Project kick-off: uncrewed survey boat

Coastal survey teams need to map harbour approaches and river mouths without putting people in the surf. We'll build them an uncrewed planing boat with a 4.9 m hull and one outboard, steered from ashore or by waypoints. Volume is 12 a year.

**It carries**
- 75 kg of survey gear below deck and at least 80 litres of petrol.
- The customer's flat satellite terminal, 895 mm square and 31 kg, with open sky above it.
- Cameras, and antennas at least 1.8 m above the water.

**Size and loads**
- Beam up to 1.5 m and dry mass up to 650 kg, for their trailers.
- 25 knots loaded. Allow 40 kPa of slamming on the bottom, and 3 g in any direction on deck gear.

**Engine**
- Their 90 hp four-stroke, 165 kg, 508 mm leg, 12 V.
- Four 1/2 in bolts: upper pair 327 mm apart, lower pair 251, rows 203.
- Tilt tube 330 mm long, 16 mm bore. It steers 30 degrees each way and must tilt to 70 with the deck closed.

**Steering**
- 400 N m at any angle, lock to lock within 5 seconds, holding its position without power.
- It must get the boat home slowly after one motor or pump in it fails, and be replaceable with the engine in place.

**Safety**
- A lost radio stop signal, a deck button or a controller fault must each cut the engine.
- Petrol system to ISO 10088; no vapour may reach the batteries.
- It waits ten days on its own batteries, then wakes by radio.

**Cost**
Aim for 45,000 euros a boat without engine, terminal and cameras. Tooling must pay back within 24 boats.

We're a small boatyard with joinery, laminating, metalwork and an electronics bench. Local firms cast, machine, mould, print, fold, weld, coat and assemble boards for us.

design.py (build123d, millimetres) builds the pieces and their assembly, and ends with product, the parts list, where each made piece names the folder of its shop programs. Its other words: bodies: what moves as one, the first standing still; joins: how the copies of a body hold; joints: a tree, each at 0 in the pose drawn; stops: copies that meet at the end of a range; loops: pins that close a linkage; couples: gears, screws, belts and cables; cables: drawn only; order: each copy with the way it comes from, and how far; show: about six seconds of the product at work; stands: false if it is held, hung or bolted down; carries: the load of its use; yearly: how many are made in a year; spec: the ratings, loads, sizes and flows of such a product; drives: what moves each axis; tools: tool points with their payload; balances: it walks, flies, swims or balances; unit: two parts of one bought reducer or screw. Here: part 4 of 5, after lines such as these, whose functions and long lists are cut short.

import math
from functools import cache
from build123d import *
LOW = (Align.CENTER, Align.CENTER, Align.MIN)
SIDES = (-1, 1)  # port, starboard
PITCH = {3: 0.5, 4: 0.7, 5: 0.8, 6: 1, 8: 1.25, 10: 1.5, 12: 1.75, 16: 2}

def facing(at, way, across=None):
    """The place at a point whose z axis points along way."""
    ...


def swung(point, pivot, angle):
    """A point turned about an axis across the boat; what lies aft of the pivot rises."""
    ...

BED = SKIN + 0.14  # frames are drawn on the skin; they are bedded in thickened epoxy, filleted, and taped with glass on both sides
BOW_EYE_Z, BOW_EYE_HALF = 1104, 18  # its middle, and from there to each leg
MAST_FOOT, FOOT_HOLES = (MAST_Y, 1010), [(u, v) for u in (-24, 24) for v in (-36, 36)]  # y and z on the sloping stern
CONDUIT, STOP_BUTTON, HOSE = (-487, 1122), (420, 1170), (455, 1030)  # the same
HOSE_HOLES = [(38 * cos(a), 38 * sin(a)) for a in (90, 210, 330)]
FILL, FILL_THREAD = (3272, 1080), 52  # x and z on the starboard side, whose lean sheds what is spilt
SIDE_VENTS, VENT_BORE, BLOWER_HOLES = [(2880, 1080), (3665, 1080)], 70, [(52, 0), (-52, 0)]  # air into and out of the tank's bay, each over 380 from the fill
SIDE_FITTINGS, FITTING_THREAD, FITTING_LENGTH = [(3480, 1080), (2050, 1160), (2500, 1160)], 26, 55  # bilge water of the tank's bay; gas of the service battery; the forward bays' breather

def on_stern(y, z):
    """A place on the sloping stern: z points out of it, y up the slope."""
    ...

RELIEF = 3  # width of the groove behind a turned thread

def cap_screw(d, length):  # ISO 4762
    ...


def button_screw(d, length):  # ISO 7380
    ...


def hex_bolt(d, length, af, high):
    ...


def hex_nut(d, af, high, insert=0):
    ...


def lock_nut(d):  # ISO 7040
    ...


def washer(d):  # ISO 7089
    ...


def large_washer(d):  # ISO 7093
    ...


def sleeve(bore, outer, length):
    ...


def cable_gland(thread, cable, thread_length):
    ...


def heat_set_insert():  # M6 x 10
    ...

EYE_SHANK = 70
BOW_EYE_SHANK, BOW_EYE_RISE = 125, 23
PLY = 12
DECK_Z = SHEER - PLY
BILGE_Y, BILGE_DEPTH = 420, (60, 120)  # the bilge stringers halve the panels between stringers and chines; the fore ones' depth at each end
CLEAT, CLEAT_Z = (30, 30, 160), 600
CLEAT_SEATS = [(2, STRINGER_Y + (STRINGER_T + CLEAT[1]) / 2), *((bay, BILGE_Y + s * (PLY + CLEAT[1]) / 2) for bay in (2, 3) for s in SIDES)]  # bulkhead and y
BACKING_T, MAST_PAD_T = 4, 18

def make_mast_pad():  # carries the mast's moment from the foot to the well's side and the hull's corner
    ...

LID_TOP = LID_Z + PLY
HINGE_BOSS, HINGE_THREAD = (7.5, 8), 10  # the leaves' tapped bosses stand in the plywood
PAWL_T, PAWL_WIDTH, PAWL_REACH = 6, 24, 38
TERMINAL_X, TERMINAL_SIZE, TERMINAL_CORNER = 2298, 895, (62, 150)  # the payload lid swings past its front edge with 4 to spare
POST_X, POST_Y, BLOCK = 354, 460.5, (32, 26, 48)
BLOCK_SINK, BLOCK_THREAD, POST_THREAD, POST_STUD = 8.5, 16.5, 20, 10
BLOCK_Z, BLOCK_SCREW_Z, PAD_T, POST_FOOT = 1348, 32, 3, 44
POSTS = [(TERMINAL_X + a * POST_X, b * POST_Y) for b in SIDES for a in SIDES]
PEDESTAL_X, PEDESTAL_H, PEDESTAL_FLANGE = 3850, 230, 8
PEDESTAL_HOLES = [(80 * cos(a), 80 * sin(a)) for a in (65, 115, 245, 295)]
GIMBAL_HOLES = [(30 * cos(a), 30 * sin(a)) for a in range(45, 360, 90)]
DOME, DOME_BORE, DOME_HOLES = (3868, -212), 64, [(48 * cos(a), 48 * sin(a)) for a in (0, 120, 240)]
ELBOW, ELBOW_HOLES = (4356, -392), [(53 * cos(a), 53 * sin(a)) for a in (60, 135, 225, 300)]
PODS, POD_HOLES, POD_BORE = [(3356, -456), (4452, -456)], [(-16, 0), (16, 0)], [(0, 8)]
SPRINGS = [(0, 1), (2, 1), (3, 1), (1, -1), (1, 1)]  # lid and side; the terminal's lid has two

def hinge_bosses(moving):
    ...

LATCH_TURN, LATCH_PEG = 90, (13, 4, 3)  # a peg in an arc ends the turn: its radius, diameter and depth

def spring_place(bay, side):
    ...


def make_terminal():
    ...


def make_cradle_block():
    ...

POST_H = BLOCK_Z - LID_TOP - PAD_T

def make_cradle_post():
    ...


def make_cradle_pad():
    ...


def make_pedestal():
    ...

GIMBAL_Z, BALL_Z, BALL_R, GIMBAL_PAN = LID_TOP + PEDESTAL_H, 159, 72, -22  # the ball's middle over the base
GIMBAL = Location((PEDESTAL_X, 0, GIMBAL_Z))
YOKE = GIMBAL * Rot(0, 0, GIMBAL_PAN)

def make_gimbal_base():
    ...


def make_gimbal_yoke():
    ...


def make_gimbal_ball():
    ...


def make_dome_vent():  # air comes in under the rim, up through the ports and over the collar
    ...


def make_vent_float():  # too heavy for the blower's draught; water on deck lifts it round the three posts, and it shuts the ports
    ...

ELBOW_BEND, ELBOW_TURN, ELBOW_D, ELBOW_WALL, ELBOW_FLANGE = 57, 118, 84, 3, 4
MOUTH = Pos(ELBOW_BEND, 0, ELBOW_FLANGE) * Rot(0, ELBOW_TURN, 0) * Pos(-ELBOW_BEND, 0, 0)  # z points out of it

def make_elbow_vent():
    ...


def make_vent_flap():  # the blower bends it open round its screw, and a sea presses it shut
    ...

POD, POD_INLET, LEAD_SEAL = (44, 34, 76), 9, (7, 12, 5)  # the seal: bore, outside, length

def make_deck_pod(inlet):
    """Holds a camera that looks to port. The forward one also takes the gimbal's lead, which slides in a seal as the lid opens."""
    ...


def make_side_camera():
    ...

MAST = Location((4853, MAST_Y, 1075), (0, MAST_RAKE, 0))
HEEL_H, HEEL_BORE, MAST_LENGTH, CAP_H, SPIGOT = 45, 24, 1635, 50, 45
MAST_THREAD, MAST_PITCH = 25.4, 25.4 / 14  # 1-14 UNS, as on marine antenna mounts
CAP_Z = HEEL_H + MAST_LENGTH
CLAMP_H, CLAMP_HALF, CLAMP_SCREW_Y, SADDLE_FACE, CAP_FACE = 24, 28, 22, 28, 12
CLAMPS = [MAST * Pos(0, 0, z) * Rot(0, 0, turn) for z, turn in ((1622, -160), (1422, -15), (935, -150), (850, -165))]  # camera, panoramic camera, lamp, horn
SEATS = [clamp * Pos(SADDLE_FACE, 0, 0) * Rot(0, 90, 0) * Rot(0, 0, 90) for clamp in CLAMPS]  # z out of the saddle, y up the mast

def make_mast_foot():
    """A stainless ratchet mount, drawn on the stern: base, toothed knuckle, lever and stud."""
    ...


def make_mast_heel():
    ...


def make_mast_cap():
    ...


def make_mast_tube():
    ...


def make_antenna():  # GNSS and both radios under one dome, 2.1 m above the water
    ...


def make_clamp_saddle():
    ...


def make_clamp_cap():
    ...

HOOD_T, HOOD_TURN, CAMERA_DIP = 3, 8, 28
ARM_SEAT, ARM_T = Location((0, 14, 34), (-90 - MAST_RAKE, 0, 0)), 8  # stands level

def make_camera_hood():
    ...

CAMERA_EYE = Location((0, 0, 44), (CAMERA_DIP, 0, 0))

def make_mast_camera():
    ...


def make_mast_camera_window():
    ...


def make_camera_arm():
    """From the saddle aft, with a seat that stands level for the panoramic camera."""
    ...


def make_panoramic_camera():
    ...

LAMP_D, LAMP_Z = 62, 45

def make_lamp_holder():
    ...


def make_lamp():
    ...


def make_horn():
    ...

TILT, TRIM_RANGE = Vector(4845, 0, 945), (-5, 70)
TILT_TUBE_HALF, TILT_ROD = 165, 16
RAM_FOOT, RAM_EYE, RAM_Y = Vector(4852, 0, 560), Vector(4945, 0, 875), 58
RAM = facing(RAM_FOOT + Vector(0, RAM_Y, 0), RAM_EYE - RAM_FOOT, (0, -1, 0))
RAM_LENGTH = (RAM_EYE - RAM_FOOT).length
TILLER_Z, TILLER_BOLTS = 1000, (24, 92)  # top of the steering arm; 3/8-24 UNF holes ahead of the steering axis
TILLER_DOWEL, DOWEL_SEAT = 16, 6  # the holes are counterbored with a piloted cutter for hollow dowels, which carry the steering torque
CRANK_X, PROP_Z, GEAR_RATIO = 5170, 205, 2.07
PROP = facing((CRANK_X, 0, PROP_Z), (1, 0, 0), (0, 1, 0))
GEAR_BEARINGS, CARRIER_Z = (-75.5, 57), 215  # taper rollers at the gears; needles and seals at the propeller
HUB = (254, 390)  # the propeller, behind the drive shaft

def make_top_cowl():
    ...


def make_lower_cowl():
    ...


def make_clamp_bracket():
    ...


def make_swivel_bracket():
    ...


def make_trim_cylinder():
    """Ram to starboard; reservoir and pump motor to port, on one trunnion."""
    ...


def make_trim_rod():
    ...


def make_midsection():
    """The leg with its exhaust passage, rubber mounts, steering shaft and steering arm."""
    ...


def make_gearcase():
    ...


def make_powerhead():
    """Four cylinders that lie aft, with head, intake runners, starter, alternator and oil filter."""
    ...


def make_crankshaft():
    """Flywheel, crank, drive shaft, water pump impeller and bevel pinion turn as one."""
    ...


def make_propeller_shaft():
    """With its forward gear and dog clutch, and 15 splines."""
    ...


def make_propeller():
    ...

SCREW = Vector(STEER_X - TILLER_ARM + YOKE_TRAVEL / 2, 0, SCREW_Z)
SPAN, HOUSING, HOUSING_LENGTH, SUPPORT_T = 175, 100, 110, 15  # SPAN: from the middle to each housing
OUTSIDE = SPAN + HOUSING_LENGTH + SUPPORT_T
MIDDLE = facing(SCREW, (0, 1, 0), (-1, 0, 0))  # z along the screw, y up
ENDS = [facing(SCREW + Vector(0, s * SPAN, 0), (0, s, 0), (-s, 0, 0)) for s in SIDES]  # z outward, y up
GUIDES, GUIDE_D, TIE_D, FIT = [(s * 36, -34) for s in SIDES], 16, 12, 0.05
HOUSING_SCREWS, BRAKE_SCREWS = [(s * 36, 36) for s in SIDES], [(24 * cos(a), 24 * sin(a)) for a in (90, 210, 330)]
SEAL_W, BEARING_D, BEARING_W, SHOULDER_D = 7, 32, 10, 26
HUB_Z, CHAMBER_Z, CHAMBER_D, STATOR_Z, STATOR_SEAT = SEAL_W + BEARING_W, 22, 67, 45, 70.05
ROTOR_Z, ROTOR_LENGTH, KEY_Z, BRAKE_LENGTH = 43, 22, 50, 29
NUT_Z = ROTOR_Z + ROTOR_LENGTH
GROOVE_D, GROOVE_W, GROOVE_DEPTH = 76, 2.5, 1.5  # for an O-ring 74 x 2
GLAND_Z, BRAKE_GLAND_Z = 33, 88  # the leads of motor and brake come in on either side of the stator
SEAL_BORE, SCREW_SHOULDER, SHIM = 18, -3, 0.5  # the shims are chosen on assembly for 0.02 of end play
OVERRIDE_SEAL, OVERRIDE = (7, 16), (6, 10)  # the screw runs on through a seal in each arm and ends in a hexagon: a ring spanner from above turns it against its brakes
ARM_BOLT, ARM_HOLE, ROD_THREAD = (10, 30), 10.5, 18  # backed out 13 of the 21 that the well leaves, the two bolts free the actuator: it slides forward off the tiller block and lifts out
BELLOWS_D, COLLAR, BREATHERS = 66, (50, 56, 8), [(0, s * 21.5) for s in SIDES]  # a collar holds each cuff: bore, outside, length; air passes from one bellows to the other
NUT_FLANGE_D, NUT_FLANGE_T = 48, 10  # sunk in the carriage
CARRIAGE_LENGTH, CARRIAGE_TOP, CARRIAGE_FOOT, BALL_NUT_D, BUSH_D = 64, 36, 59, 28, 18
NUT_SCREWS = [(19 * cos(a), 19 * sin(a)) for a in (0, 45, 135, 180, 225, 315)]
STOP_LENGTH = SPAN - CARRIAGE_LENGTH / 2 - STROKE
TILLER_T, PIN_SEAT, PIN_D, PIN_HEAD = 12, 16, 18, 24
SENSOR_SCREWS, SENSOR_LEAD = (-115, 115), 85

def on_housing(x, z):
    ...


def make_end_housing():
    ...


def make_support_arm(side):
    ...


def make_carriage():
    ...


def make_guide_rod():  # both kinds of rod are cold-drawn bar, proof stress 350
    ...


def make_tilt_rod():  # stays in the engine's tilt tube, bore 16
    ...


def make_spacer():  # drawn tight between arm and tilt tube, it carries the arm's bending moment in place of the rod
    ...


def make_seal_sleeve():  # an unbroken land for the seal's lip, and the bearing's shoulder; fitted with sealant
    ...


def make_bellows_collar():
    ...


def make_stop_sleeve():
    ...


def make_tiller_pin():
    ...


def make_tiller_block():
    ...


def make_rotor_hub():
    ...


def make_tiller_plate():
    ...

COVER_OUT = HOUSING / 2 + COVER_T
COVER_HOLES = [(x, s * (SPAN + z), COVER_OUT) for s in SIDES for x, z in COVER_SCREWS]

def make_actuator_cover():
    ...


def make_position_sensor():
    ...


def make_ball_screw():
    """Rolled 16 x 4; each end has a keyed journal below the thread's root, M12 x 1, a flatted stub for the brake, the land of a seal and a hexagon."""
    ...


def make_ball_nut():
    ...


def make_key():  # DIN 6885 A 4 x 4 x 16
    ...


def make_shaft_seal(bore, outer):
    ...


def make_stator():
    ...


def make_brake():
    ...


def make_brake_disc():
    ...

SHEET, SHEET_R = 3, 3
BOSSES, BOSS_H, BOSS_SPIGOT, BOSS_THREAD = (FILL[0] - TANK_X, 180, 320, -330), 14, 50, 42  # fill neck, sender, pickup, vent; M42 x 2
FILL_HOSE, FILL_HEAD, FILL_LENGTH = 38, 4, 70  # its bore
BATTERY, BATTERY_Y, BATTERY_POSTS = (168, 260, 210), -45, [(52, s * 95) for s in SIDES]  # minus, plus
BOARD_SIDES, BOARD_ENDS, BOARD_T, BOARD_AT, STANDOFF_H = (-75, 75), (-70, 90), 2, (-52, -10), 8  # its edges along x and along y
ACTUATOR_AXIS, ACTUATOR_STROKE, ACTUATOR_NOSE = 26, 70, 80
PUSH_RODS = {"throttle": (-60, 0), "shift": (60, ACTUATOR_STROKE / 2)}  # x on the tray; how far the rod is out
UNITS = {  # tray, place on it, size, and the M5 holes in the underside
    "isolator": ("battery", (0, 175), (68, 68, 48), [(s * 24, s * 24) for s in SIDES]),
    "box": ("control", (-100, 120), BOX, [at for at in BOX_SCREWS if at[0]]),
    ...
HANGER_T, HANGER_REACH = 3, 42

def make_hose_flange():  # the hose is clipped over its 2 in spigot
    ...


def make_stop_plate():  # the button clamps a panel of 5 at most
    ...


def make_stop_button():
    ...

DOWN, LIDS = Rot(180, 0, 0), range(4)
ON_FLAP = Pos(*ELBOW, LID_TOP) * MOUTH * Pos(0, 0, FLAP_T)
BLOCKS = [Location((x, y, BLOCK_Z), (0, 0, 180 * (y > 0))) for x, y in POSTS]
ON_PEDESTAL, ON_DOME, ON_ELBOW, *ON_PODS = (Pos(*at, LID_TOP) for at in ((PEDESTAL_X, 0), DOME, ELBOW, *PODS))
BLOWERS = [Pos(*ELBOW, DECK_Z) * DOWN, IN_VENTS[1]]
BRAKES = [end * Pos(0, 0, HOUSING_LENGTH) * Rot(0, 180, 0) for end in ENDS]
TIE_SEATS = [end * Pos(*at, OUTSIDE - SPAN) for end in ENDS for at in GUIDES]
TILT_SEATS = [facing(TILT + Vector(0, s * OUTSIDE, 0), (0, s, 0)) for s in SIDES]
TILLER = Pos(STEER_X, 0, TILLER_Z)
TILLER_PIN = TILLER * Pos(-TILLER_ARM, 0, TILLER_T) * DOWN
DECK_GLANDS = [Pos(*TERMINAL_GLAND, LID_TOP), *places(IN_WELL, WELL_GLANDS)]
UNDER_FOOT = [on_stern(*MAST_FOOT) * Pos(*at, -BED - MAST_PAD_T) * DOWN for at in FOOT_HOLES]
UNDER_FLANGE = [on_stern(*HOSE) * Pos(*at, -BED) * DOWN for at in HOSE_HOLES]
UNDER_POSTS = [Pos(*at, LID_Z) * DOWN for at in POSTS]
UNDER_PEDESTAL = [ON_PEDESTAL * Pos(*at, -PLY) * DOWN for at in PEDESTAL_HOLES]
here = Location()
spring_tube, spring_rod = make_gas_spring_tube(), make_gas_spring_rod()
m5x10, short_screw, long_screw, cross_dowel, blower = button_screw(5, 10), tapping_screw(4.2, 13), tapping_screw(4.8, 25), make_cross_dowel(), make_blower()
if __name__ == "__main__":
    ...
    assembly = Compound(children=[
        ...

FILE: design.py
        *[spring_place(*spring) * spring_tube for spring in SPRINGS[:3]],  # Light spring tube
        *[spring_place(*spring) * spring_rod for spring in SPRINGS[:3]],  # Light spring rod
        *[spring_place(*spring) * spring_tube for spring in SPRINGS[3:]],  # Strong spring tube
        *[spring_place(*spring) * spring_rod for spring in SPRINGS[3:]],  # Strong spring rod

        Pos(TERMINAL_X, 0, LID_TOP) * make_terminal(),  # Satellite terminal-1
        *[block * make_cradle_block() for block in BLOCKS],  # Cradle block
        *[block * facing((0, BLOCK_SINK - BLOCK[1] / 2, BLOCK_SCREW_Z), (0, -1, 0)) * cap_screw(8, 30) for block in BLOCKS],  # Block screw
        *[Pos(*at, LID_TOP + PAD_T) * make_cradle_post() for at in POSTS],  # Cradle post
        *[Pos(*at, LID_TOP) * make_cradle_pad() for at in POSTS],  # Cradle pad
        *[seat * large_washer(8) for seat in UNDER_POSTS],  # Post washer
        *[seat * Pos(0, 0, 2) * button_screw(8, 30) for seat in UNDER_POSTS],  # Post screw
        *[place * cable_gland(16, 10, 20) for place in DECK_GLANDS],  # Deck gland
        *[place * Pos(0, 0, -PLY) * DOWN * hex_nut(16, 22, 5) for place in DECK_GLANDS],  # Deck gland nut
        ON_PEDESTAL * make_pedestal(),  # Pedestal-1
        *[ON_PEDESTAL * Pos(*at, PEDESTAL_FLANGE) * button_screw(5, 30) for at in PEDESTAL_HOLES],  # Pedestal screw
        *[seat * large_washer(5) for seat in UNDER_PEDESTAL],  # Pedestal washer
        *[seat * Pos(0, 0, 1) * lock_nut(5) for seat in UNDER_PEDESTAL],  # Pedestal nut
        GIMBAL * make_gimbal_base(),  # Gimbal base-1
        YOKE * make_gimbal_yoke(),  # Gimbal arm-1
        YOKE * Pos(0, 0, BALL_Z) * make_gimbal_ball(),  # Camera ball-1
        *[GIMBAL * Pos(*at, -6) * DOWN * button_screw(5, 16) for at in GIMBAL_HOLES],  # Gimbal screw
        ON_DOME * make_dome_vent(),  # Dome vent-1
        *[ON_DOME * Pos(*at, -PLY) * DOWN * long_screw for at in DOME_HOLES],  # Dome screw
        ON_DOME * make_vent_float(),  # Vent float-1
        ON_ELBOW * make_elbow_vent(),  # Elbow vent-1
        *[ON_ELBOW * Pos(*at, ELBOW_FLANGE) * short_screw for at in ELBOW_HOLES],  # Elbow screw
        ON_ELBOW * MOUTH * make_vent_flap(),  # Vent flap-1
        ON_FLAP * large_washer(5),  # Flap washer-1
        ON_FLAP * Pos(0, 0, 1) * short_screw,  # Flap screw-1
        *[place * blower for place in BLOWERS],  # Blower
        *[BLOWERS[0] * Pos(*at, HANGER_T) * short_screw for at in BLOWER_HOLES],  # Blower screw
        ON_PODS[0] * make_deck_pod(True),  # Forward pod-1
        ON_PODS[0] * Pos(0, POD_INLET, POD[2] - LEAD_SEAL[2]) * sleeve(*LEAD_SEAL),  # Lead seal-1
        ON_PODS[1] * make_deck_pod(False),  # Aft pod-1
        *[pod * Pos(0, -POD[1] / 2, 44) * make_side_camera() for pod in ON_PODS],  # Side camera
        *[pod * Pos(*at, -PLY) * DOWN * long_screw for pod in ON_PODS for at in POD_HOLES],  # Pod screw

        on_stern(*CONDUIT) * cable_gland(32, 22, 22),  # Conduit gland-1
        on_stern(*CONDUIT) * Pos(0, 0, -BED) * DOWN * hex_nut(32, 39, 7),  # Conduit nut-1
        on_stern(*HOSE) * make_hose_flange(),  # Hose flange-1
        *[on_stern(*HOSE) * Pos(*at, 4) * button_screw(4, 25) for at in HOSE_HOLES],  # Flange screw
        *[seat * washer(4) for seat in UNDER_FLANGE],  # Flange washer
        *[seat * Pos(0, 0, 0.8) * lock_nut(4) for seat in UNDER_FLANGE],  # Flange nut
        on_stern(*STOP_BUTTON) * make_stop_plate(),  # Stop plate-1
        on_stern(*STOP_BUTTON) * Pos(0, 0, SHEET) * make_stop_button(),  # Stop button-1
        on_stern(*STOP_BUTTON) * DOWN * sleeve(22, 29, 6),  # Stop button nut-1
        on_stern(*MAST_FOOT) * Pos(0, 0, -BED - MAST_PAD_T) * make_mast_pad(),  # Mast pad-1
        on_stern(*MAST_FOOT) * make_mast_foot(),  # Mast foot-1
        *[on_stern(*MAST_FOOT) * Pos(*at, 5) * button_screw(6, 45) for at in FOOT_HOLES],  # Foot screw
        *[seat * large_washer(6) for seat in UNDER_FOOT],  # Foot washer
        *[seat * Pos(0, 0, 1.6) * lock_nut(6) for seat in UNDER_FOOT],  # Foot nut
        MAST * make_mast_heel(),  # Mast heel-1
        MAST * Pos(0, 0, HEEL_H) * make_mast_tube(),  # Mast tube-1
        MAST * Pos(0, 0, CAP_Z) * make_mast_cap(),  # Mast cap-1
        MAST * Pos(0, 0, CAP_Z + CAP_H) * make_antenna(),  # GNSS antenna-1
        *[clamp * make_clamp_saddle() for clamp in CLAMPS],  # Clamp saddle
        *[clamp * make_clamp_cap() for clamp in CLAMPS],  # Clamp cap
        *[clamp * facing((-CAP_FACE, s * CLAMP_SCREW_Y, 0), (-1, 0, 0)) * cap_screw(5, 20) for clamp in CLAMPS for s in SIDES],  # Clamp screw
        *[seat * Pos(0, 0, -5) * DOWN * cap_screw(6, 16) for seat in SEATS],  # Saddle screw
        SEATS[0] * Rot(0, 0, HOOD_TURN) * make_camera_hood(),  # Camera hood-1
        SEATS[0] * Pos(0, 0, HOOD_T) * make_mast_camera(),  # Mast camera-1
        SEATS[0] * Pos(0, 0, HOOD_T) * CAMERA_EYE * make_mast_camera_window(),  # Camera window-1
        SEATS[1] * make_camera_arm(),  # Camera arm-1
        SEATS[1] * ARM_SEAT * Rot(0, 0, 90) * make_panoramic_camera(),  # Panoramic camera-1
        SEATS[1] * ARM_SEAT * Pos(0, 0, -ARM_T) * DOWN * hex_bolt(6.35, 15.9, 11.1, 4),  # Tripod screw-1
        SEATS[2] * make_lamp_holder(),  # Lamp holder-1
        SEATS[2] * Location((0, 0, LAMP_Z), (0, 90, 0)) * make_lamp(),  # Lamp-1
        *[seat * DOWN * heat_set_insert() for seat in SEATS[1:3]],  # Insert
        SEATS[3] * make_horn(),  # Horn-1

        here * make_clamp_bracket(),  # Clamp bracket-1
        here * make_swivel_bracket(),  # Swivel bracket-1
        RAM * make_trim_cylinder(),  # Trim cylinder-1
        RAM * make_trim_rod(),  # Trim rod-1
        here * make_midsection(),  # Midsection-1
        here * make_powerhead(),  # Powerhead-1
        here * make_top_cowl(),  # Top cowl-1
        here * make_lower_cowl(),  # Lower cowl-1
        here * make_gearcase(),  # Gearcase-1
        *[PROP * Pos(0, 0, z) * sleeve(25.1, 52, 19) for z in GEAR_BEARINGS],  # Gear bearing
        PROP * Pos(0, 0, CARRIER_Z) * sleeve(25.1, 42, 35),  # Carrier bearing-1
        Pos(CRANK_X, 0, PROP_Z + 75) * sleeve(20.1, 30, 30),  # Pinion bearing-1
        Pos(CRANK_X, 0, 0) * make_crankshaft(),  # Crankshaft-1
        PROP * make_propeller_shaft(),  # Propeller shaft-1
        PROP * make_propeller(),  # Propeller-1
        PROP * Pos(0, 0, HUB[1] - 20) * hex_nut(16, 30, 14, 4),  # Propeller nut-1

        TILLER * make_tiller_plate(),  # Tiller plate-1
        *[TILLER * Pos(-r, 0, -DOWEL_SEAT) * sleeve(10, TILLER_DOWEL, 16) for r in TILLER_BOLTS],  # Tiller dowel
        *[TILLER * Pos(-r, 0, TILLER_T) * sleeve(10.5, 25, 4) for r in TILLER_BOLTS],  # Tiller bolt washer
        *[TILLER * Pos(-r, 0, TILLER_T + 4) * hex_bolt(9.525, 34.9, 14.3, 6) for r in TILLER_BOLTS],  # Tiller bolt
        MIDDLE * make_carriage(),  # Carriage-1
        *[MIDDLE * Pos(*at, z) * sleeve(GUIDE_D, BUSH_D, 20) for z in (-CARRIAGE_LENGTH / 2, CARRIAGE_LENGTH / 2 - 20) for at in GUIDES],  # Guide bush
        Pos(SCREW + Vector(0, 0, CARRIAGE_TOP - 5)) * Cylinder(5, 5, align=LOW),  # Magnet-1
        TILLER_PIN * DOWN * Pos(0, 0, 0.1) * make_tiller_block(),  # Tiller block-1
        TILLER_PIN * make_tiller_pin(),  # Tiller pin-1
        TILLER_PIN * Pos(0, 0, TILLER_T) * washer(12),  # Tiller washer-1
        TILLER_PIN * Pos(0, 0, TILLER_T + 2.5) * lock_nut(12),  # Tiller nut-1
        MIDDLE * make_ball_screw(),  # Ball screw-1
        MIDDLE * Pos(0, 0, CARRIAGE_LENGTH / 2 - NUT_FLANGE_T) * make_ball_nut(),  # Ball nut-1
        *[MIDDLE * Pos(*at, CARRIAGE_LENGTH / 2) * cap_screw(5, 20) for at in NUT_SCREWS],  # Ball nut screw
        *[end * Pos(0, 0, z) * make_bellows_collar() for z in (-COLLAR[2], CARRIAGE_LENGTH / 2 - SPAN) for end in ENDS],  # Bellows collar
        *[end * make_seal_sleeve() for end in ENDS],  # Seal sleeve
        *[end * Pos(0, 0, SEAL_W - SHIM) * sleeve(12, 18, SHIM) for end in ENDS],  # Shim
        *[MIDDLE * Pos(*at) * make_guide_rod() for at in GUIDES],  # Guide rod
        *[end * Pos(*at, -STOP_LENGTH) * make_stop_sleeve() for end in ENDS for at in GUIDES],  # Stop sleeve
        *[end * make_end_housing() for end in ENDS],  # End housing
        *[end * make_shaft_seal(SEAL_BORE, BEARING_D) for end in ENDS],  # Shaft seal
        *[end * Pos(0, 0, SEAL_W) * sleeve(18.6, BEARING_D, BEARING_W) for end in ENDS],  # Bearing outer ring
        *[end * Pos(0, 0, SEAL_W) * sleeve(12, 18.4, BEARING_W) for end in ENDS],  # Bearing inner ring
        *[end * Pos(0, 0, STATOR_Z) * make_stator() for end in ENDS],  # Steering stator
        *[end * Pos(0, 0, ROTOR_Z) * sleeve(40, 49.8, ROTOR_LENGTH) for end in ENDS],  # Steering rotor
        *[end * Rot(0, 0, 90) * make_rotor_hub() for end in ENDS],  # Rotor hub
        *[end * facing((0, 3.5, KEY_Z), (0, 1, 0), (0, 0, 1)) * make_key() for end in ENDS],  # Key
        *[end * Pos(0, 0, NUT_Z) * hex_nut(12, 18, 6) for end in ENDS],  # Hub nut
        *[end * Pos(0, 0, HOUSING_LENGTH - GROOVE_DEPTH + 1) * Torus(GROOVE_D / 2, 1) for end in ENDS],  # O-ring
        *[end * on_housing(0, GLAND_Z) * cable_gland(16, 10, 8) for end in ENDS],  # Motor gland
        *[end * on_housing(0, BRAKE_GLAND_Z) * cable_gland(16, 10, 8) for end in ENDS],  # Brake gland
        *[end * Pos(0, 0, OUTSIDE - SPAN) * DOWN * make_shaft_seal(*OVERRIDE_SEAL) for end in ENDS],  # Override seal
        *[brake * make_brake() for brake in BRAKES],  # Brake
        *[brake * make_brake_disc() for brake in BRAKES],  # Brake disc
        *[brake * Pos(*at, BRAKE_LENGTH) * cap_screw(3, 35) for brake in BRAKES for at in BRAKE_SCREWS],  # Brake screw
        MIDDLE * Pos(0, 0, -OUTSIDE) * make_support_arm(-1),  # Port arm-1
        MIDDLE * Pos(0, 0, OUTSIDE - SUPPORT_T) * make_support_arm(1),  # Starboard arm-1
        *[end * Pos(*at, OUTSIDE - SPAN) * cap_screw(6, 30) for end in ENDS for at in HOUSING_SCREWS],  # Housing screw
        *[seat * washer(10) for seat in TIE_SEATS],  # Guide rod washer
        *[seat * Pos(0, 0, 2) * lock_nut(10) for seat in TIE_SEATS],  # Guide rod nut
        facing(TILT, (0, 1, 0)) * make_tilt_rod(),  # Tilt rod-1
        *[facing(TILT + Vector(0, s * TILT_TUBE_HALF, 0), (0, s, 0)) * make_spacer() for s in SIDES],  # Spacer
        *[seat * washer(10) for seat in TILT_SEATS],  # Tilt rod washer
        *[seat * Pos(0, 0, 2) * hex_bolt(*ARM_BOLT, 16, 6.4) for seat in TILT_SEATS],  # Tilt rod bolt
        Pos(SCREW) * make_actuator_cover(),  # Actuator cover-1
        *[Pos(SCREW) * Pos(*at) * m5x10 for at in COVER_HOLES],  # Cover screw
        Pos(SCREW) * Pos(0, 0, HOUSING / 2) * make_position_sensor(),  # Position sensor-1
        *[Pos(SCREW) * Pos(0, y, COVER_OUT) * button_screw(4, 10) for y in SENSOR_SCREWS],  # Sensor screw
    ])


# ---------------------------------------------------------------- pieces
BLUE, PALE, BLACK, NYLON, STEEL, ANODISED = "#1c3a94 paint", "#d9dce3 paint", "#17171b paint", "#1b1b1e plastic", "stainless steel", "black anodised aluminium"
BAR, PLATE, INOX = "aluminium 6061-T6", "aluminium 5052-H32", "stainless steel 316"
OUTBOARD = "outboard motor 90 hp four-stroke, 508 mm leg, 12 V alternator 35 A, data port, hydraulic trim, bevel gearbox 2.07"
GIMBAL_UNIT, BALL_SCREW = "pan and tilt camera gimbal with two servo motors and slip ring, 12 V 25 W, IP67", "ball screw and nut 16 x 4, stainless, both ends machined, 9.5 kN"
MOTOR = "frameless brushless motor kit, potted stator 70, stack 18, 24 V winding, 1.25 N m, Hall sensors"
HATCHES = ("Payload", "Control", "Tank", "Aft")
PANELS = ["Collision bulkhead", "Fore bulkhead", "Middle bulkhead", "Aft bulkhead", "Fore floor", "Middle floor", "Aft floor", "Well frame", "Inner transom"]
FORE_STRINGERS, AFT_STRINGERS, FORE_BILGES, AFT_BILGES, STEMS = (
    [f"{side} {name}" for side in ("Port", "Starboard")] for name in ("fore stringer", "aft stringer", "fore bilge stringer", "aft bilge stringer", "stem"))
RINGS = [f"{rank} bow frame" for rank in ("First", "Second", "Third", "Fourth")]
CABLE_ACTUATOR = "linear actuator with lead screw and potentiometer, 12 V 4 A, 300 N, 70 mm/s, stroke 70, ignition protected"


def made(material, finish, *names, **more):
    return {name: {"folder": name.lower().replace(" ", "_"), "material": material, "finish": finish, **more} for name in names}


def standard(size, *names, finish=STEEL):
    return {name: {"bought": size, "finish": finish} for name in names}


def bought(name, sold_as, material, finish, grams, *threads):
    return {name: {"bought": sold_as, "material": material, "finish": finish, "grams": grams, **({"threads": [t for group in threads for t in group]} if threads else {})}}


def thread(male, d, z0, z1, frames=(Location(),), pitch=None):
    """Threads along the z axes of some places."""
    return [{"male": male, "d": d, "pitch": pitch or PITCH[d], "from": list((f * Pos(0, 0, z0)).position), "to": list((f * Pos(0, 0, z1)).position)} for f in frames]


def tapped(d, depth, spots):
    return thread(False, d, 0, depth, [Pos(*at) for at in spots])


def electric(name, unit, sold_as, finish, grams):
    return bought(name, sold_as, "aluminium", finish, grams, tapped(5, 9, UNITS[unit][3]))


PIECES = {
    **made("fabric", BLUE, "Port hull", "Starboard hull"),
    **made("phenolic laminate", BLUE, "Transom skin", "Transom cap"),  # glass-cloth grade
    **made("ASA", "#1c3a94 plastic", "Lid stop"),
    **made("PP", NYLON, "Vent float"),
    **made("plywood", "plywood", *PANELS, *FORE_STRINGERS, *AFT_STRINGERS, *FORE_BILGES, *AFT_BILGES, *STEMS, *RINGS, "Outer transom", "Mast pad"),
    **made("mahogany", "mahogany", "Fore keelson", "Aft keelson"),
    **made("pine", "pine", "Short deck batten", "Long deck batten", "Aft deck batten", "Stern batten", "Lid beam", "Cleat"),
    **made("plywood", BLUE, "Well floor", "Well side", *(f"{hatch} deck frame" for hatch in HATCHES)),
    **made("plywood", PALE, *(f"{hatch} lid" for hatch in HATCHES)),
    **made("foam", "black rubber", "Payload lid seal", "Long lid seal", "Aft lid seal", "Vent seal", "Box gasket"),
    **made("foam", "#e6d9a8 plastic", "Buoyancy block"),
    **made("rubber EPDM", "black rubber", "Cradle pad", "Strap pad"),
    **made("rubber FKM", "black rubber", "Vent flap"),  # bears both sun and petrol vapour
    **made("PA12", NYLON, "Stem saddle", "Pedestal", "Dome vent", "Elbow vent", "Forward pod", "Aft pod", "Camera hood", "Camera arm", "Lamp holder"),
    **made(PLATE, "aluminium", "Tank shell", "Tank end", "Tank baffle", "Tank top", "Payload tray", "Battery tray", "Control tray", "Actuator tray", "Battery strap", "Deck strap"),
    **made(PLATE, ANODISED, "Box lid"),
    **made(PLATE, BLACK, "Actuator cover"),
    **made(PLATE, "yellow paint", "Stop plate"),
    **made(BAR, "aluminium", "Tank boss", "Rotor hub"),
    **made(BAR, BLACK, "Short rim", "Long rim", "Mast heel", "Mast tube", "Mast cap", "Clamp saddle", "Clamp cap"),
    **made(BAR, ANODISED, "Control box", "Carriage", "End housing", "Port arm", "Starboard arm", "Bellows collar"),
    **made(BAR, BLACK, "Cradle post", threads=thread(True, POST_STUD, POST_H + RELIEF, POST_H + 14)),
    **made(BAR, BLACK, "Cradle block", threads=thread(False, POST_STUD, 0, BLOCK_THREAD)),
    **made(INOX, STEEL, "Pawl", "Spring bracket", "Tiller plate", "Tiller pin", "Guide rod", "Tilt rod", "Spacer", "Seal sleeve", "Upper backing plate", "Lower backing plate", "Bow eye plate", "Eye plate"),
    **made("acetal (POM)", "white plastic", "Stop sleeve", "Tiller block"),
    **made("FR4", "green plastic", "Power board"),

    **standard("ISO7380 M4x10", "Sensor screw"), **standard("ISO7380 M4x12", "Box screw"), **standard("ISO7380 M4x25", "Flange screw", "Vent screw"),
    **standard("ISO7380 M5x10", "Isolator screw", "Unit screw", "Actuator screw", "Cover screw"), **standard("ISO7380 M5x12", "Pawl screw"),
    **standard("ISO7380 M5x16", "Gimbal screw"), **standard("ISO7380 M5x30", "Pedestal screw"),
    **standard("ISO7380 M6x16", "Strap screw"), **standard("ISO7380 M6x45", "Foot screw"), **standard("ISO7380 M8x30", "Post screw"),
    **standard("ISO4762 M3x6", "Board screw"), **standard("ISO4762 M3x8", "Driver screw"), **standard("ISO4762 M3x35", "Brake screw"), **standard("ISO4762 M5x20", "Clamp screw", "Ball nut screw"),

    **standard("ISO4762 M5x35", "Stringer screw"), **standard("ISO4762 M6x16", "Saddle screw"), **standard("ISO4762 M6x30", "Housing screw"), **standard("ISO4762 M8x25", "Spring pin"), **standard("ISO4762 M8x30", "Block screw"),
    **standard("TAPPING 4.2x13", "Pump screw", "Filter screw", "Wall screw", "Elbow screw", "Flap screw", "Blower screw"), **standard("TAPPING 4.8x25", "Dome screw", "Pod screw"),
    **standard("ISO4032 M8", "Spring nut"), **standard("ISO7040 M12", "Tiller nut"), **standard("ISO10511 M4", "Flange nut", "Vent nut"), **standard("ISO7040 M5", "Pedestal nut"),
    **standard("ISO7040 M6", "Strap nut", "Foot nut"), **standard("ISO7040 M8", "Battery nut", "Bow eye nut"), **standard("ISO7040 M10", "Eye nut", "Guide rod nut"), **standard("ISO4017 M10x30", "Tilt rod bolt"),
    **standard("ISO4035 M12x1", "Sleeve nut", "Hub nut"), **standard("ISO4035 M20x1.5", "Latch nut"),
    **standard("ISO7089 M4", "Flange washer"), **standard("ISO7089 M10", "Eye washer", "Guide rod washer", "Tilt rod washer"), **standard("ISO7089 M12", "Engine washer", "Tiller washer"),
    **standard("INSERT M6x10", "Insert", finish="brass"), **standard("ORING 74x2", "O-ring", finish="black rubber"), **standard("MAGNET 10x5", "Magnet", finish="nickel"),
    **bought("Eye bolt", "eye bolt M10 x 70, A4", INOX, STEEL, 130, thread(True, 10, -20, -EYE_SHANK)),
    **bought("Bow eye", "bow eye U-bolt M8 x 125, legs 36 apart, A4, breaks at 30 kN", INOX, STEEL, 145, thread(True, 8, -90, -BOW_EYE_SHANK, [Pos(s * BOW_EYE_HALF, 0) for s in SIDES])),
    **bought("Cross dowel", "cross dowel barrel nut M5, 10 x 12, slotted, A4", INOX, STEEL, 6, thread(False, 5, -5, 5, [Rot(90, 0, 0)])),
    **bought("Engine bolt", "hexagon bolt 1/2-20 UNF x 3.5 in, A4", INOX, STEEL, 105, thread(True, 12.7, -55, -88.9, pitch=1.27)),
    **bought("Engine nut", "lock nut 1/2-20 UNF, A4", INOX, STEEL, 20, thread(False, 12.7, 0, 15, pitch=1.27)),
    **bought("Tiller bolt", "hexagon bolt 3/8-24 UNF x 1 3/8 in, A4-80", INOX, STEEL, 28, thread(True, 9.525, 0, -34.9, pitch=1.058)),
    **bought("Tiller bolt washer", "heavy washer DIN7349 M10, 25 x 4, A4", INOX, STEEL, 12),
    **bought("Tiller dowel", "hollow dowel 16 x 10 x 16, stainless", INOX, STEEL, 15),
    **bought("Spring sleeve", "spacer sleeve 8.1 x 10 x 10.5, A4", INOX, STEEL, 2),
    **bought("Shim", "shim ring DIN988 12 x 18, 0.1 to 1 thick", "spring steel", "bright steel", 0.6),
    **bought("Override seal", "rotary shaft seal 7 x 16 x 7, type A, nbr, stainless spring", "rubber NBR", "black rubber", 2),
    **bought("Tripod screw", "hexagon bolt 1/4-20 UNC x 5/8 in, A4", INOX, STEEL, 7, thread(True, 6.35, 0, -15.9, pitch=1.27)),
    **{k: v for name in ("Frame hinge screw", "Lid hinge screw") for k, v in bought(name, "flanged button head screw M5 x 12, A4", INOX, STEEL, 3, thread(True, 5, 0, -12)).items()},
    **bought("Bracket screw", "flanged button head screw M6 x 18, A4", INOX, STEEL, 5.5, thread(True, 6, 0, -18)),
    **{k: v for name in ("Pedestal washer", "Pawl washer", "Flap washer") for k, v in bought(name, "large washer ISO7093 M5, 15 x 1, A4", INOX, STEEL, 1.2).items()},
    **bought("Foot washer", "large washer ISO7093 M6, 18 x 1.6, A4", INOX, STEEL, 2.8),
    **bought("Post washer", "large washer ISO7093 M8, 24 x 2, A4", INOX, STEEL, 6.3),
    **bought("Standoff", "hexagon standoff M3 x 8, male and female", "brass", "brass", 2, thread(True, 3, 0, -5), thread(False, 3, STANDOFF_H - 6, STANDOFF_H)),
    **bought("Inspection cover", "inspection cover 180 mm, watertight", "ABS", "white plastic", 260),
    **bought("Drain plug", "garboard drain with plug, 25 mm", "PA6", NYLON, 45),
    **bought("Well drain", "transom drain tube 25 x 50 with flap", "PA6", NYLON, 16),
    **bought("Lead seal", "rod seal 7 x 12 x 5, polyurethane", "TPU", "black rubber", 0.5),
    **bought("Side vent", "clamshell vent 76 mm with float valve and flame screen", "ASA", NYLON, 70),
    **bought("Duct flange", "flange for 76 mm duct", "ABS", "white plastic", 35),
    **bought("Battery vent", "skin fitting M26 x 1.5 with flame screen, barb 8", "PA6", NYLON, 20, thread(True, FITTING_THREAD, 0, -24, pitch=1.5)),
    **bought("Breather", "pressure-equalising vent M26 x 1.5 with ePTFE membrane, 16 l/min at 12 mbar, IP68", "PA6", NYLON, 20, thread(True, FITTING_THREAD, 0, -24, pitch=1.5)),
    **bought("Fuel fill", "petrol fill M52 x 1.5, barb 38, ISO 10088", "PA6-GF30", NYLON, 70, thread(True, FILL_THREAD, 0, -24, pitch=1.5), thread(False, BOSS_THREAD, FILL_HEAD, -14, pitch=2)),
    **bought("Fill nut", "nut M52 x 1.5 of a petrol fill", "PA6-GF30", NYLON, 15, thread(False, FILL_THREAD, 0, 9, pitch=1.5)),
    **bought("Fill neck", "tank inlet M42 x 2 with check valve, barb 38", "aluminium", "aluminium", 260, thread(True, BOSS_THREAD, 0, -12, pitch=2)),
    **bought("Loom grommet", "rubber grommet 60 x 52 for 12 mm", "rubber EPDM", "black rubber", 20),  # potted gas-tight round the looms
    **bought("Fuel grommet", "rubber grommet 40 x 16 for 12 mm", "rubber NBR", "black rubber", 26),
    **bought("Bilge outlet", "skin fitting M26 x 1.5, barb 19", "PA6", NYLON, 18, thread(True, FITTING_THREAD, 0, -24, pitch=1.5)),
    **bought("Vent outlet", "tank vent M26 x 1.5 with flame screen, barb 16", INOX, STEEL, 190, thread(True, FITTING_THREAD, 0, -24, pitch=1.5)),
    **bought("Outlet nut", "nut M26 x 1.5 of a skin fitting", "PA6", NYLON, 3, thread(False, FITTING_THREAD, 0, 7, pitch=1.5)),
    **{k: v for name in ("Box gland", "Motor gland", "Brake gland") for k, v in bought(name, "cable gland M16 x 1.5, cable to 10 mm, IP68", "PA6", NYLON, 9, thread(True, 16, 0, -8, pitch=1.5)).items()},
    **bought("Deck gland", "cable gland M16 x 1.5, long thread, IP68", "PA6", NYLON, 11, thread(True, 16, 0, -20, pitch=1.5)),
    **bought("Deck gland nut", "gland nut M16 x 1.5", "PA6", NYLON, 2, thread(False, 16, 0, 5, pitch=1.5)),
    **bought("Conduit gland", "conduit gland M32 x 1.5, long thread, IP68", "PA6", NYLON, 38, thread(True, 32, 0, -22, pitch=1.5)),
    **bought("Conduit nut", "gland nut M32 x 1.5", "PA6", NYLON, 5, thread(False, 32, 0, 7, pitch=1.5)),
    **bought("Hose flange", "rigging hose flange 2 in", "PA6", NYLON, 55),
    **bought("Fixed leaf", "cast hatch hinge 86 mm, A4", INOX, STEEL, 80, thread(False, 5, 0, -HINGE_THREAD, hinge_bosses(False))),
    **bought("Moving leaf", "cast hatch hinge 86 mm, A4", INOX, STEEL, 55, thread(False, 5, 0, -HINGE_THREAD, hinge_bosses(True))),
    **bought("Latch body", "quarter-turn compression latch M20, with detent, IP66", "zinc", BLACK, 80, thread(True, 20, 0, -24, pitch=1.5)),
    **bought("Latch spindle", "quarter-turn compression latch M20, with detent, IP66", "zinc", BLACK, 60, thread(False, 5, 0.2, 14, [Pos(0, 0, DECK_Z - LID_TOP - 0.05 - PAWL_T)])),
    **{k: v for kind, force in (("Light", 400), ("Strong", 600)) for part, finish, grams in (("tube", BLACK, 133), ("rod", "chrome", 95))
       for k, v in bought(f"{kind} spring {part}", f"gas spring with eyes 8/18, stroke 150, length 385, {force} N, A4", INOX, finish, grams).items()},
    **bought("Filler cap", "sealed fuel cap M42 x 2", "aluminium", "red anodised aluminium", 140, thread(True, BOSS_THREAD, 0, -12, pitch=2)),
    **bought("Fuel sender", "fuel level sender 325 mm, M42 x 2, 240 to 33 ohms", INOX, STEEL, 380, thread(True, BOSS_THREAD, 0, -12, pitch=2)),
    **bought("Fuel pickup", "fuel pickup M42 x 2 with shut-off valve, barb 10", INOX, STEEL, 450, thread(True, BOSS_THREAD, 0, -12, pitch=2)),
    **bought("Vent valve", "roll-over vent valve M42 x 2, barb 16", INOX, STEEL, 400, thread(True, BOSS_THREAD, 0, -12, pitch=2)),
    **bought("Fuel filter", "petrol filter and water separator with hand primer, 10 micron, barbs 10", "aluminium", "white paint", 750),
    **bought("Bilge pump", "bilge pump 12 V 3 A, 3000 l/h, with snap-off strainer, level switch, alarm lead and check valve, ignition protected", "ABS", "red plastic", 450),
    **bought("Blower", "bilge blower 76 mm, 12 V 3 A, ignition protected", "ABS", "white plastic", 420),
    **bought("Battery", "sealed lead battery 12 V 75 Ah, AGM, with a port for its gas", "ABS", "#3a3d42 plastic", 24000, thread(True, 8, 4, 18, [Pos(*at, BATTERY[2]) for at in BATTERY_POSTS])),
    **bought("Battery fuse", "terminal fuse 150 A, M8, ignition protected", "PA6", "red plastic", 70, thread(False, 8, 0, 16)),
    **bought("Fuse block", "fuse block with negative bus, fuses 60 A, 30 A and 20 A, ignition protected", "PC", NYLON, 520),
    **bought("Pump fuse block", "fuse block with three fuses of 5 A, ignition protected", "PC", NYLON, 160),
    **bought("Terminal relay", "sealed relay 12 V 40 A, coil 0.15 A, ignition protected", "PA6", NYLON, 70),
    **bought("Stop receiver", "fail-safe radio stop receiver 868 MHz, stop and wake contacts, antenna socket, 12 V 0.05 A, IP67", "PC", "yellow plastic", 220),
    **bought("Engine gateway", "engine data gateway to NMEA 2000 CAN, with 120 ohm terminator: speed, oil pressure, temperature and alarms, 12 V 0.15 A, IP67", "PC", NYLON, 150),
    **electric("Isolator", "isolator", "battery isolator 12 V 275 A, ignition protected", "red plastic", 260),
    **electric("Autopilot computer", "computer", "autopilot computer with inertial unit, CAN and Ethernet, 12 V 25 W, IP67", "aluminium", 1500),
    **electric("Router", "router", "Ethernet switch and radio link with antenna socket, 12 V 12 W, IP67", "grey paint", 550),
    **electric("Converter", "converter", "DC converter 12 to 24 V 25 A, IP67", "aluminium", 750),
    **electric("Contactor", "contactor", "sealed contactor 12 V 100 A, coil 0.3 A", NYLON, 350),
    **electric("Charge relay", "charge relay", "charge relay 12 V 120 A, ignition protected", NYLON, 300),
    **bought("Steering driver", "brushless servo drive 24 V, 10 A, 25 A peak, CAN, brake output 1 A that switches the negative side", "aluminium", "blue anodised aluminium", 160),
    **electric("Cable actuator", "shift", CABLE_ACTUATOR, "aluminium", 1100),
    **bought("Actuator rod", CABLE_ACTUATOR, INOX, STEEL, 150, thread(False, 5, 0, -12)),
    **bought("Cable sleeve", "push-pull control cable 33C, high-flex for bends of 100, bulkhead end", INOX, STEEL, 90, thread(True, 12, 0, -16, pitch=1)),
    **bought("Cable core", "push-pull control cable 33C, high-flex for bends of 100, bulkhead end", INOX, STEEL, 19, thread(True, 5, 0, -10)),
    **bought("Stop button", "emergency stop button 22 mm, 40 mm head, twist release, 2 NC, IP67", "PA6", "red plastic", 56, thread(True, 22, 0, -14, pitch=1.5)),
    **bought("Stop button nut", "fixing ring M22 x 1.5", "PA6", NYLON, 4, thread(False, 22, 0, 6, pitch=1.5)),
    **bought("Satellite terminal", "flat-panel satellite terminal 895 mm, 12 V 150 W, IP66", "ASA", "#d3d5dc plastic", 31000,
             thread(False, 8, 0, -18, [facing((x - TERMINAL_X, math.copysign(TERMINAL_SIZE / 2, y), BLOCK_Z + BLOCK_SCREW_Z - LID_TOP), (0, y, 0)) for x, y in POSTS])),
    **bought("Gimbal base", GIMBAL_UNIT, "aluminium", "#a9adb3 paint", 700, tapped(5, 12, GIMBAL_HOLES)),
    **bought("Gimbal arm", GIMBAL_UNIT, "aluminium", "#a9adb3 paint", 450),
    **bought("Camera ball", GIMBAL_UNIT, "aluminium", "#a9adb3 paint", 1100),
    **bought("Side camera", "sealed camera 12 V 2 W", "aluminium", BLACK, 50),
    **bought("Mast foot", "ratchet antenna mount 1-14, A4", INOX, STEEL, 950, thread(True, MAST_THREAD, 0, 20, [on_stern(*MAST_FOOT).inverse() * MAST], MAST_PITCH)),
    **bought("GNSS antenna", "combined antenna: multi-band GNSS with receiver on CAN and 120 ohm terminator, and two radio elements 698 to 2700 MHz, 1-14 thread, 12 V 0.1 A", "ASA", "white plastic", 320, thread(False, MAST_THREAD, 0, 22, pitch=MAST_PITCH)),
    **bought("Mast camera", "turret camera, Ethernet, 12 V 6 W, IP67", "aluminium", "white paint", 420, thread(False, 6, 0, 14)),
    **bought("Camera window", "turret camera, Ethernet, 12 V 6 W, IP67", "glass", BLACK, 30),
    **bought("Panoramic camera", "panoramic camera 5 V 8 W, waterproof", "PC", NYLON, 200, thread(False, 6.35, 0, 9, pitch=1.27)),
    **bought("Lamp", "LED lamp 62 mm, 12 V 10 W, IP67", "aluminium", "white paint", 320),
    **bought("Horn", "horn 12 V 3 A", INOX, STEEL, 300, thread(False, 6, 0, 12)),
    **{k: v for name, grams in (("Clamp bracket", 12000), ("Swivel bracket", 9000), ("Trim cylinder", 6500), ("Gearcase", 13000), ("Top cowl", 7000), ("Lower cowl", 4000)) for k, v in bought(name, OUTBOARD, "aluminium", BLACK, grams).items()},
    **{k: v for name, grams in (("Trim rod", 800), ("Crankshaft", 18000), ("Gear bearing", 200), ("Carrier bearing", 200), ("Pinion bearing", 80)) for k, v in bought(name, OUTBOARD, "steel", "bright steel", grams).items()},
    **bought("Midsection", OUTBOARD, "aluminium", BLACK, 22000, thread(False, 9.525, -DOWEL_SEAT, -20, [TILLER * Pos(-r, 0) for r in TILLER_BOLTS], 1.058)),
    **bought("Powerhead", OUTBOARD, "aluminium", "grey paint", 67000),
    **bought("Propeller shaft", OUTBOARD, INOX, STEEL, 2800, thread(True, 16, HUB[1] - 22, HUB[1] + 6, pitch=1.5)),
    **bought("Propeller", "propeller 340 x 483, three blades, 15 splines", "aluminium", BLACK, 1800),
    **bought("Propeller nut", "propeller lock nut M16 x 1.5", "brass", "brass", 80, thread(False, 16, 0, 18, pitch=1.5)),
    **bought("Ball screw", BALL_SCREW, "stainless steel 420", "bright steel", 690, thread(True, 12, SPAN + NUT_Z - 2, SPAN + NUT_Z + 8, [Location(), DOWN], 1)),
    **bought("Ball nut", BALL_SCREW, "stainless steel 420", "grey steel", 220),
    **bought("Guide bush", "polymer plain bush 16 x 18 x 20, for use in sea water", "acetal (POM)", "grey plastic", 1.6),
    **bought("Shaft seal", "rotary shaft seal 18 x 32 x 7, type A, nbr", "rubber NBR", "black rubber", 8),
    **bought("Bearing outer ring", "angular contact ball bearing 7201, 12 x 32 x 10", "bearing steel", "bright steel", 27),
    **bought("Bearing inner ring", "angular contact ball bearing 7201, 12 x 32 x 10", "bearing steel", "bright steel", 10),
    **bought("Steering stator", MOTOR, "laminated silicon steel", "copper", 273),
    **bought("Steering rotor", MOTOR, "steel", "nickel", 112),
    **bought("Key", "parallel key DIN6885 A 4 x 4 x 16, steel C45", "steel C45", "bright steel", 2),
    **bought("Brake", "spring-applied brake 1 N m, 24 V 0.4 A, bore 8, 56 x 29, flange", "mild steel S235", "zinc steel", 305),
    **bought("Brake disc", "spring-applied brake 1 N m, 24 V 0.4 A, bore 8, 56 x 29, flange", "steel", "grey steel", 25),
    **bought("Position sensor", "magnetic position sensor 225 mm, absolute, 12 V 30 mA, IP69", "PA6", NYLON, 90, thread(False, 4, 0, -10, [Pos(0, y) for y in SENSOR_SCREWS])),
}


# ---------------------------------------------------------------- what moves as one
def each(name, count=1, group=0):
    """The copies of a piece, or one of its groups of so many."""
    return [f"{name}-{group * count + k + 1}" for k in range(count)]


def ones(*names, copy=1):
    return [f"{name}-{copy}" for name in names]


def gas_spring(k, part):
    return f"Light spring {part}-{k + 1}" if k < 3 else f"Strong spring {part}-{k - 2}"


def springs_of(bay):
    return [k for k, (on, _) in enumerate(SPRINGS) if on == bay]


def on_brackets(name, count, bay, which):
    return [copy for k in springs_of(bay) for copy in each(name, count, k + which * len(SPRINGS))]


def rims(bay):
    return each("Long rim", 2, bay - 1) if bay else each("Short rim", 2)


def battens(bay):
    return each("Long deck batten", 2, bay - 1) if bay in (1, 2) else each("Aft deck batten" if bay else "Short deck batten", 2)


def pod(k):
    return [("Forward pod-1", "Aft pod-1")[k], f"Side camera-{k + 1}", *each("Pod screw", 2, k)]


DECK_FRAMES, LID_PANELS = [f"{hatch} deck frame-1" for hatch in HATCHES], [f"{hatch} lid-1" for hatch in HATCHES]
SEALS = ["Payload lid seal-1", *each("Long lid seal", 2), "Aft lid seal-1"]
LID_GEAR = [
    [],
    [*ones("Satellite terminal", "Deck gland", "Deck gland nut"), *(copy for name in ("Cradle block", "Block screw", "Cradle post", "Cradle pad", "Post washer", "Post screw") for copy in each(name, 4))],
    [*pod(0), "Lead seal-1"],
    [*pod(1), *ones("Pedestal", "Gimbal base", "Dome vent", "Elbow vent", "Vent flap", "Flap washer", "Flap screw"), *(copy for name in ("Pedestal screw", "Pedestal washer", "Pedestal nut", "Gimbal screw") for copy in each(name, 4)), *each("Dome screw", 3), *each("Elbow screw", 4)],
]
LID_BODIES = [f"{hatch.lower()} lid" for hatch in HATCHES]
ON_SWIVEL = {"Guide rod": 2, "Stop sleeve": 4, "End housing": 2, "Shaft seal": 2, "Bearing outer ring": 2, "Steering stator": 2, "O-ring": 2, "Motor gland": 2, "Brake gland": 2, "Brake": 2, "Brake screw": 6, "Port arm": 1, "Starboard arm": 1, "Housing screw": 4,
             "Guide rod washer": 4, "Guide rod nut": 4, "Tilt rod": 1, "Spacer": 2, "Tilt rod washer": 2, "Tilt rod bolt": 2, "Actuator cover": 1, "Cover screw": 4, "Position sensor": 1, "Sensor screw": 2,
             "Override seal": 2, "Bellows collar": 2}
BODIES = {
    "hull": ones("Port hull", "Starboard hull"),
    **{LID_BODIES[bay]: [LID_PANELS[bay], f"Lid beam-{bay + 1}", *rims(bay), *each("Moving leaf", 2, bay), *each("Lid hinge screw", 4, bay), *each("Latch body", 2, bay), *each("Latch nut", 2, bay), *on_brackets("Spring bracket", 1, bay, 1),
                         *on_brackets("Bracket screw", 2, bay, 1), *on_brackets("Spring pin", 1, bay, 1), *on_brackets("Spring nut", 1, bay, 1), *on_brackets("Spring sleeve", 1, bay, 1), *LID_GEAR[bay]] for bay in LIDS},
    **{f"latch {k}": ones("Latch spindle", "Pawl", "Pawl washer", "Pawl screw", copy=k) for k in range(1, 9)},
    **{f"spring {part} {k + 1}": [gas_spring(k, part)] for k in range(len(SPRINGS)) for part in ("tube", "rod")},
    "vent float": ones("Vent float"), "gimbal arm": ones("Gimbal arm"), "camera ball": ones("Camera ball"),
    **{f"{name} rod": ones("Actuator rod", "Cable core", copy=k + 1) for k, name in enumerate(PUSH_RODS)},
    "swivel": ["Swivel bracket-1", *(copy for name, count in ON_SWIVEL.items() for copy in each(name, count))],
    "trim cylinder": ones("Trim cylinder"), "trim rod": ones("Trim rod"),
    "leg": [*ones("Midsection", "Powerhead", "Top cowl", "Lower cowl", "Gearcase", "Carrier bearing", "Pinion bearing", "Tiller plate", "Tiller pin", "Tiller washer", "Tiller nut"),
            *(copy for name in ("Gear bearing", "Tiller dowel", "Tiller bolt washer", "Tiller bolt") for copy in each(name, 2))],
    "crank": ones("Crankshaft"), "propeller": ones("Propeller shaft", "Propeller", "Propeller nut"),
    "tiller block": ones("Tiller block"),
    "carriage": [*ones("Carriage", "Magnet", "Ball nut"), *each("Guide bush", 4), *each("Ball nut screw", 6), *each("Bellows collar", 2, 1)],
    "screw": ["Ball screw-1", *(copy for name in ("Seal sleeve", "Shim", "Bearing inner ring", "Steering rotor", "Rotor hub", "Key", "Hub nut", "Brake disc") for copy in each(name, 2))],
}


def joined(how, first, others):
    return [[first, other, how] for other in others]


def paired(how, first, second, count):
    return [[a, b, how] for a, b in zip(each(first, count), each(second, count))]


HALVES, FRAMES = ones("Port hull", "Starboard hull"), ones(*PANELS[:8])
JOINS = [
    [*HALVES, "glue"], *joined("glue", "Outer transom-1", ones("Inner transom", "Transom skin")), *joined("glue", "Transom cap-1", ones("Transom skin", "Outer transom", "Inner transom")),
    *(join for half in HALVES for join in joined("glue", half, FRAMES + ones("Transom skin", "Outer transom", "Inner transom", "Fore keelson", "Aft keelson", *RINGS, "Deck strap"))),
    *(join for k, half in enumerate(HALVES) for join in joined("glue", half, [
        *ones(FORE_STRINGERS[k], AFT_STRINGERS[k], FORE_BILGES[k], AFT_BILGES[k], STEMS[k]), *ones("Well side", "Stern batten", copy=k + 1), *(battens(bay)[k] for bay in LIDS)])),
    *(join for bay in LIDS for join in joined("glue", DECK_FRAMES[bay], battens(bay) + each("Lid stop", 2, bay))),
    *joined("glue", DECK_FRAMES[0], ones("Deck strap", *STEMS)), *joined("glue", DECK_FRAMES[3], each("Stern batten", 2)),
    [*ones(*STEMS), "glue"], *(join for ply in ones(*STEMS) for join in joined("glue", ply, ones(*RINGS, "Collision bulkhead", "Bow eye plate"))),
    *joined("glue", "Fore keelson-1", ones("Fore floor", "Fore bulkhead", "Middle floor", "Middle bulkhead")), *joined("glue", "Aft keelson-1", ones("Middle bulkhead", "Aft bulkhead", "Aft floor", "Well frame")),
    *(join for beam in ones(*FORE_STRINGERS, *FORE_BILGES) for join in joined("glue", beam, ones("Collision bulkhead", "Fore floor", "Fore bulkhead", "Middle floor", "Middle bulkhead"))),
    *(join for k, beam in enumerate(ones(AFT_STRINGERS[0], AFT_BILGES[0], AFT_STRINGERS[1], AFT_BILGES[1]))
      for join in joined("glue", beam, ones("Middle bulkhead", "Aft bulkhead", "Aft floor", "Well frame", "Inner transom") + each("Buoyancy block", 2, k))),
    *(join for k in (0, 1) for cleat, (bay, y) in zip(each("Cleat", len(CLEAT_SEATS), k), CLEAT_SEATS)
      for join in joined("glue", cleat, [FRAMES[bay], *ones((AFT_BILGES if y > BILGE_Y - CLEAT[1] else AFT_STRINGERS)[k])])),
    *joined("glue", "Inner transom-1", each("Eye plate", 2)), *joined("glue", "Well floor-1", [*ones(*AFT_STRINGERS, "Inner transom"), "Inspection cover-2"]), *joined("glue", "Outer transom-1", each("Well drain", 2)),
    *(join for k in (1, 2) for join in joined("glue", f"Well side-{k}", ones("Well frame", "Well floor", "Inner transom", "Outer transom", "Transom skin", "Transom cap", "Aft deck frame"))),
    *(join for k, plate in enumerate(ones("Upper backing plate", "Lower backing plate")) for join in [[plate, "Inner transom-1", "glue"], *joined("weld", plate, each("Engine bolt", 2, k))]),
    *([frame, bulkhead, "glue"] for bay, frame in enumerate(DECK_FRAMES) for bulkhead in FRAMES[bay:min(bay + 2, 4)]),
    ["Well frame-1", "Well floor-1", "glue"], ["Well frame-1", "Aft deck frame-1", "glue"], ["Collision bulkhead-1", "Inspection cover-1", "glue"], ["Outer transom-1", "Drain plug-1", "glue"],
    ["Port hull-1", "Mast pad-1", "glue"], ["Starboard hull-1", "Stop plate-1", "glue"], *paired("glue", "Battery strap", "Strap pad", 2),
    *([frame, seal, "glue"] for frame, seal in zip(DECK_FRAMES, SEALS)), ["Aft deck frame-1", "Vent seal-1", "glue"],
    *(join for bay in LIDS for join in joined("glue", LID_PANELS[bay], [*rims(bay), f"Lid beam-{bay + 1}"])),
    *joined("weld", "Tank shell-1", [*each("Tank end", 2), "Tank baffle-1", "Tank top-1"]), *joined("weld", "Tank top-1", [*each("Tank end", 2), "Tank baffle-1", *each("Tank boss", len(BOSSES))]),
    *([*pod(k)[:2], "glue"] for k in range(2)), ["Lamp holder-1", "Lamp-1", "glue"], ["Forward pod-1", "Lead seal-1", "glue"],
    ["Camera arm-1", "Insert-1", "press"], ["Lamp holder-1", "Insert-2", "press"],  # knurled and melted in
    *joined("glue", "Mast tube-1", ones("Mast heel", "Mast cap")),
    *joined("press", "Carriage-1", each("Guide bush", 4)), *joined("glue", "Carriage-1", ["Magnet-1", *each("Bellows collar", 2, 1)]), *paired("glue", "End housing", "Bellows collar", 2),
    *([f"Guide rod-{k}", f"Stop sleeve-{n}", "press"] for k, n in ((1, 2), (2, 1), (1, 3), (2, 4))),
    ["Port arm-1", "Override seal-1", "press"], ["Starboard arm-1", "Override seal-2", "press"],
    *paired("press", "End housing", "Shaft seal", 2), *paired("press", "End housing", "Bearing outer ring", 2), *paired("glue", "End housing", "Steering stator", 2), *paired("glue", "Rotor hub", "Steering rotor", 2),
]


# ---------------------------------------------------------------- joints
X, Y, Z, PORT = (1, 0, 0), (0, 1, 0), (0, 0, 1), (0, -1, 0)
UP, UNDER, FORE = Z, (0, 0, -1), (-1, 0, 0)


def joint(kind, name, on, moves, at, axis, span=None, **more):
    return {"name": name, "type": kind, "on": on, "moves": moves, "at": list(at), "axis": list(axis), **({"range": list(span)} if span else {}), **more}


def unlatched(bay):
    return {f"latch {2 * bay + k}": LATCH_TURN for k in (1, 2)}


def ram_travel(trim):
    return (swung(RAM_EYE, TILT, trim) - RAM_FOOT).length - RAM_LENGTH


PUSH_RANGES = {name: (-out, ACTUATOR_STROKE - out) for name, (_, out) in PUSH_RODS.items()}
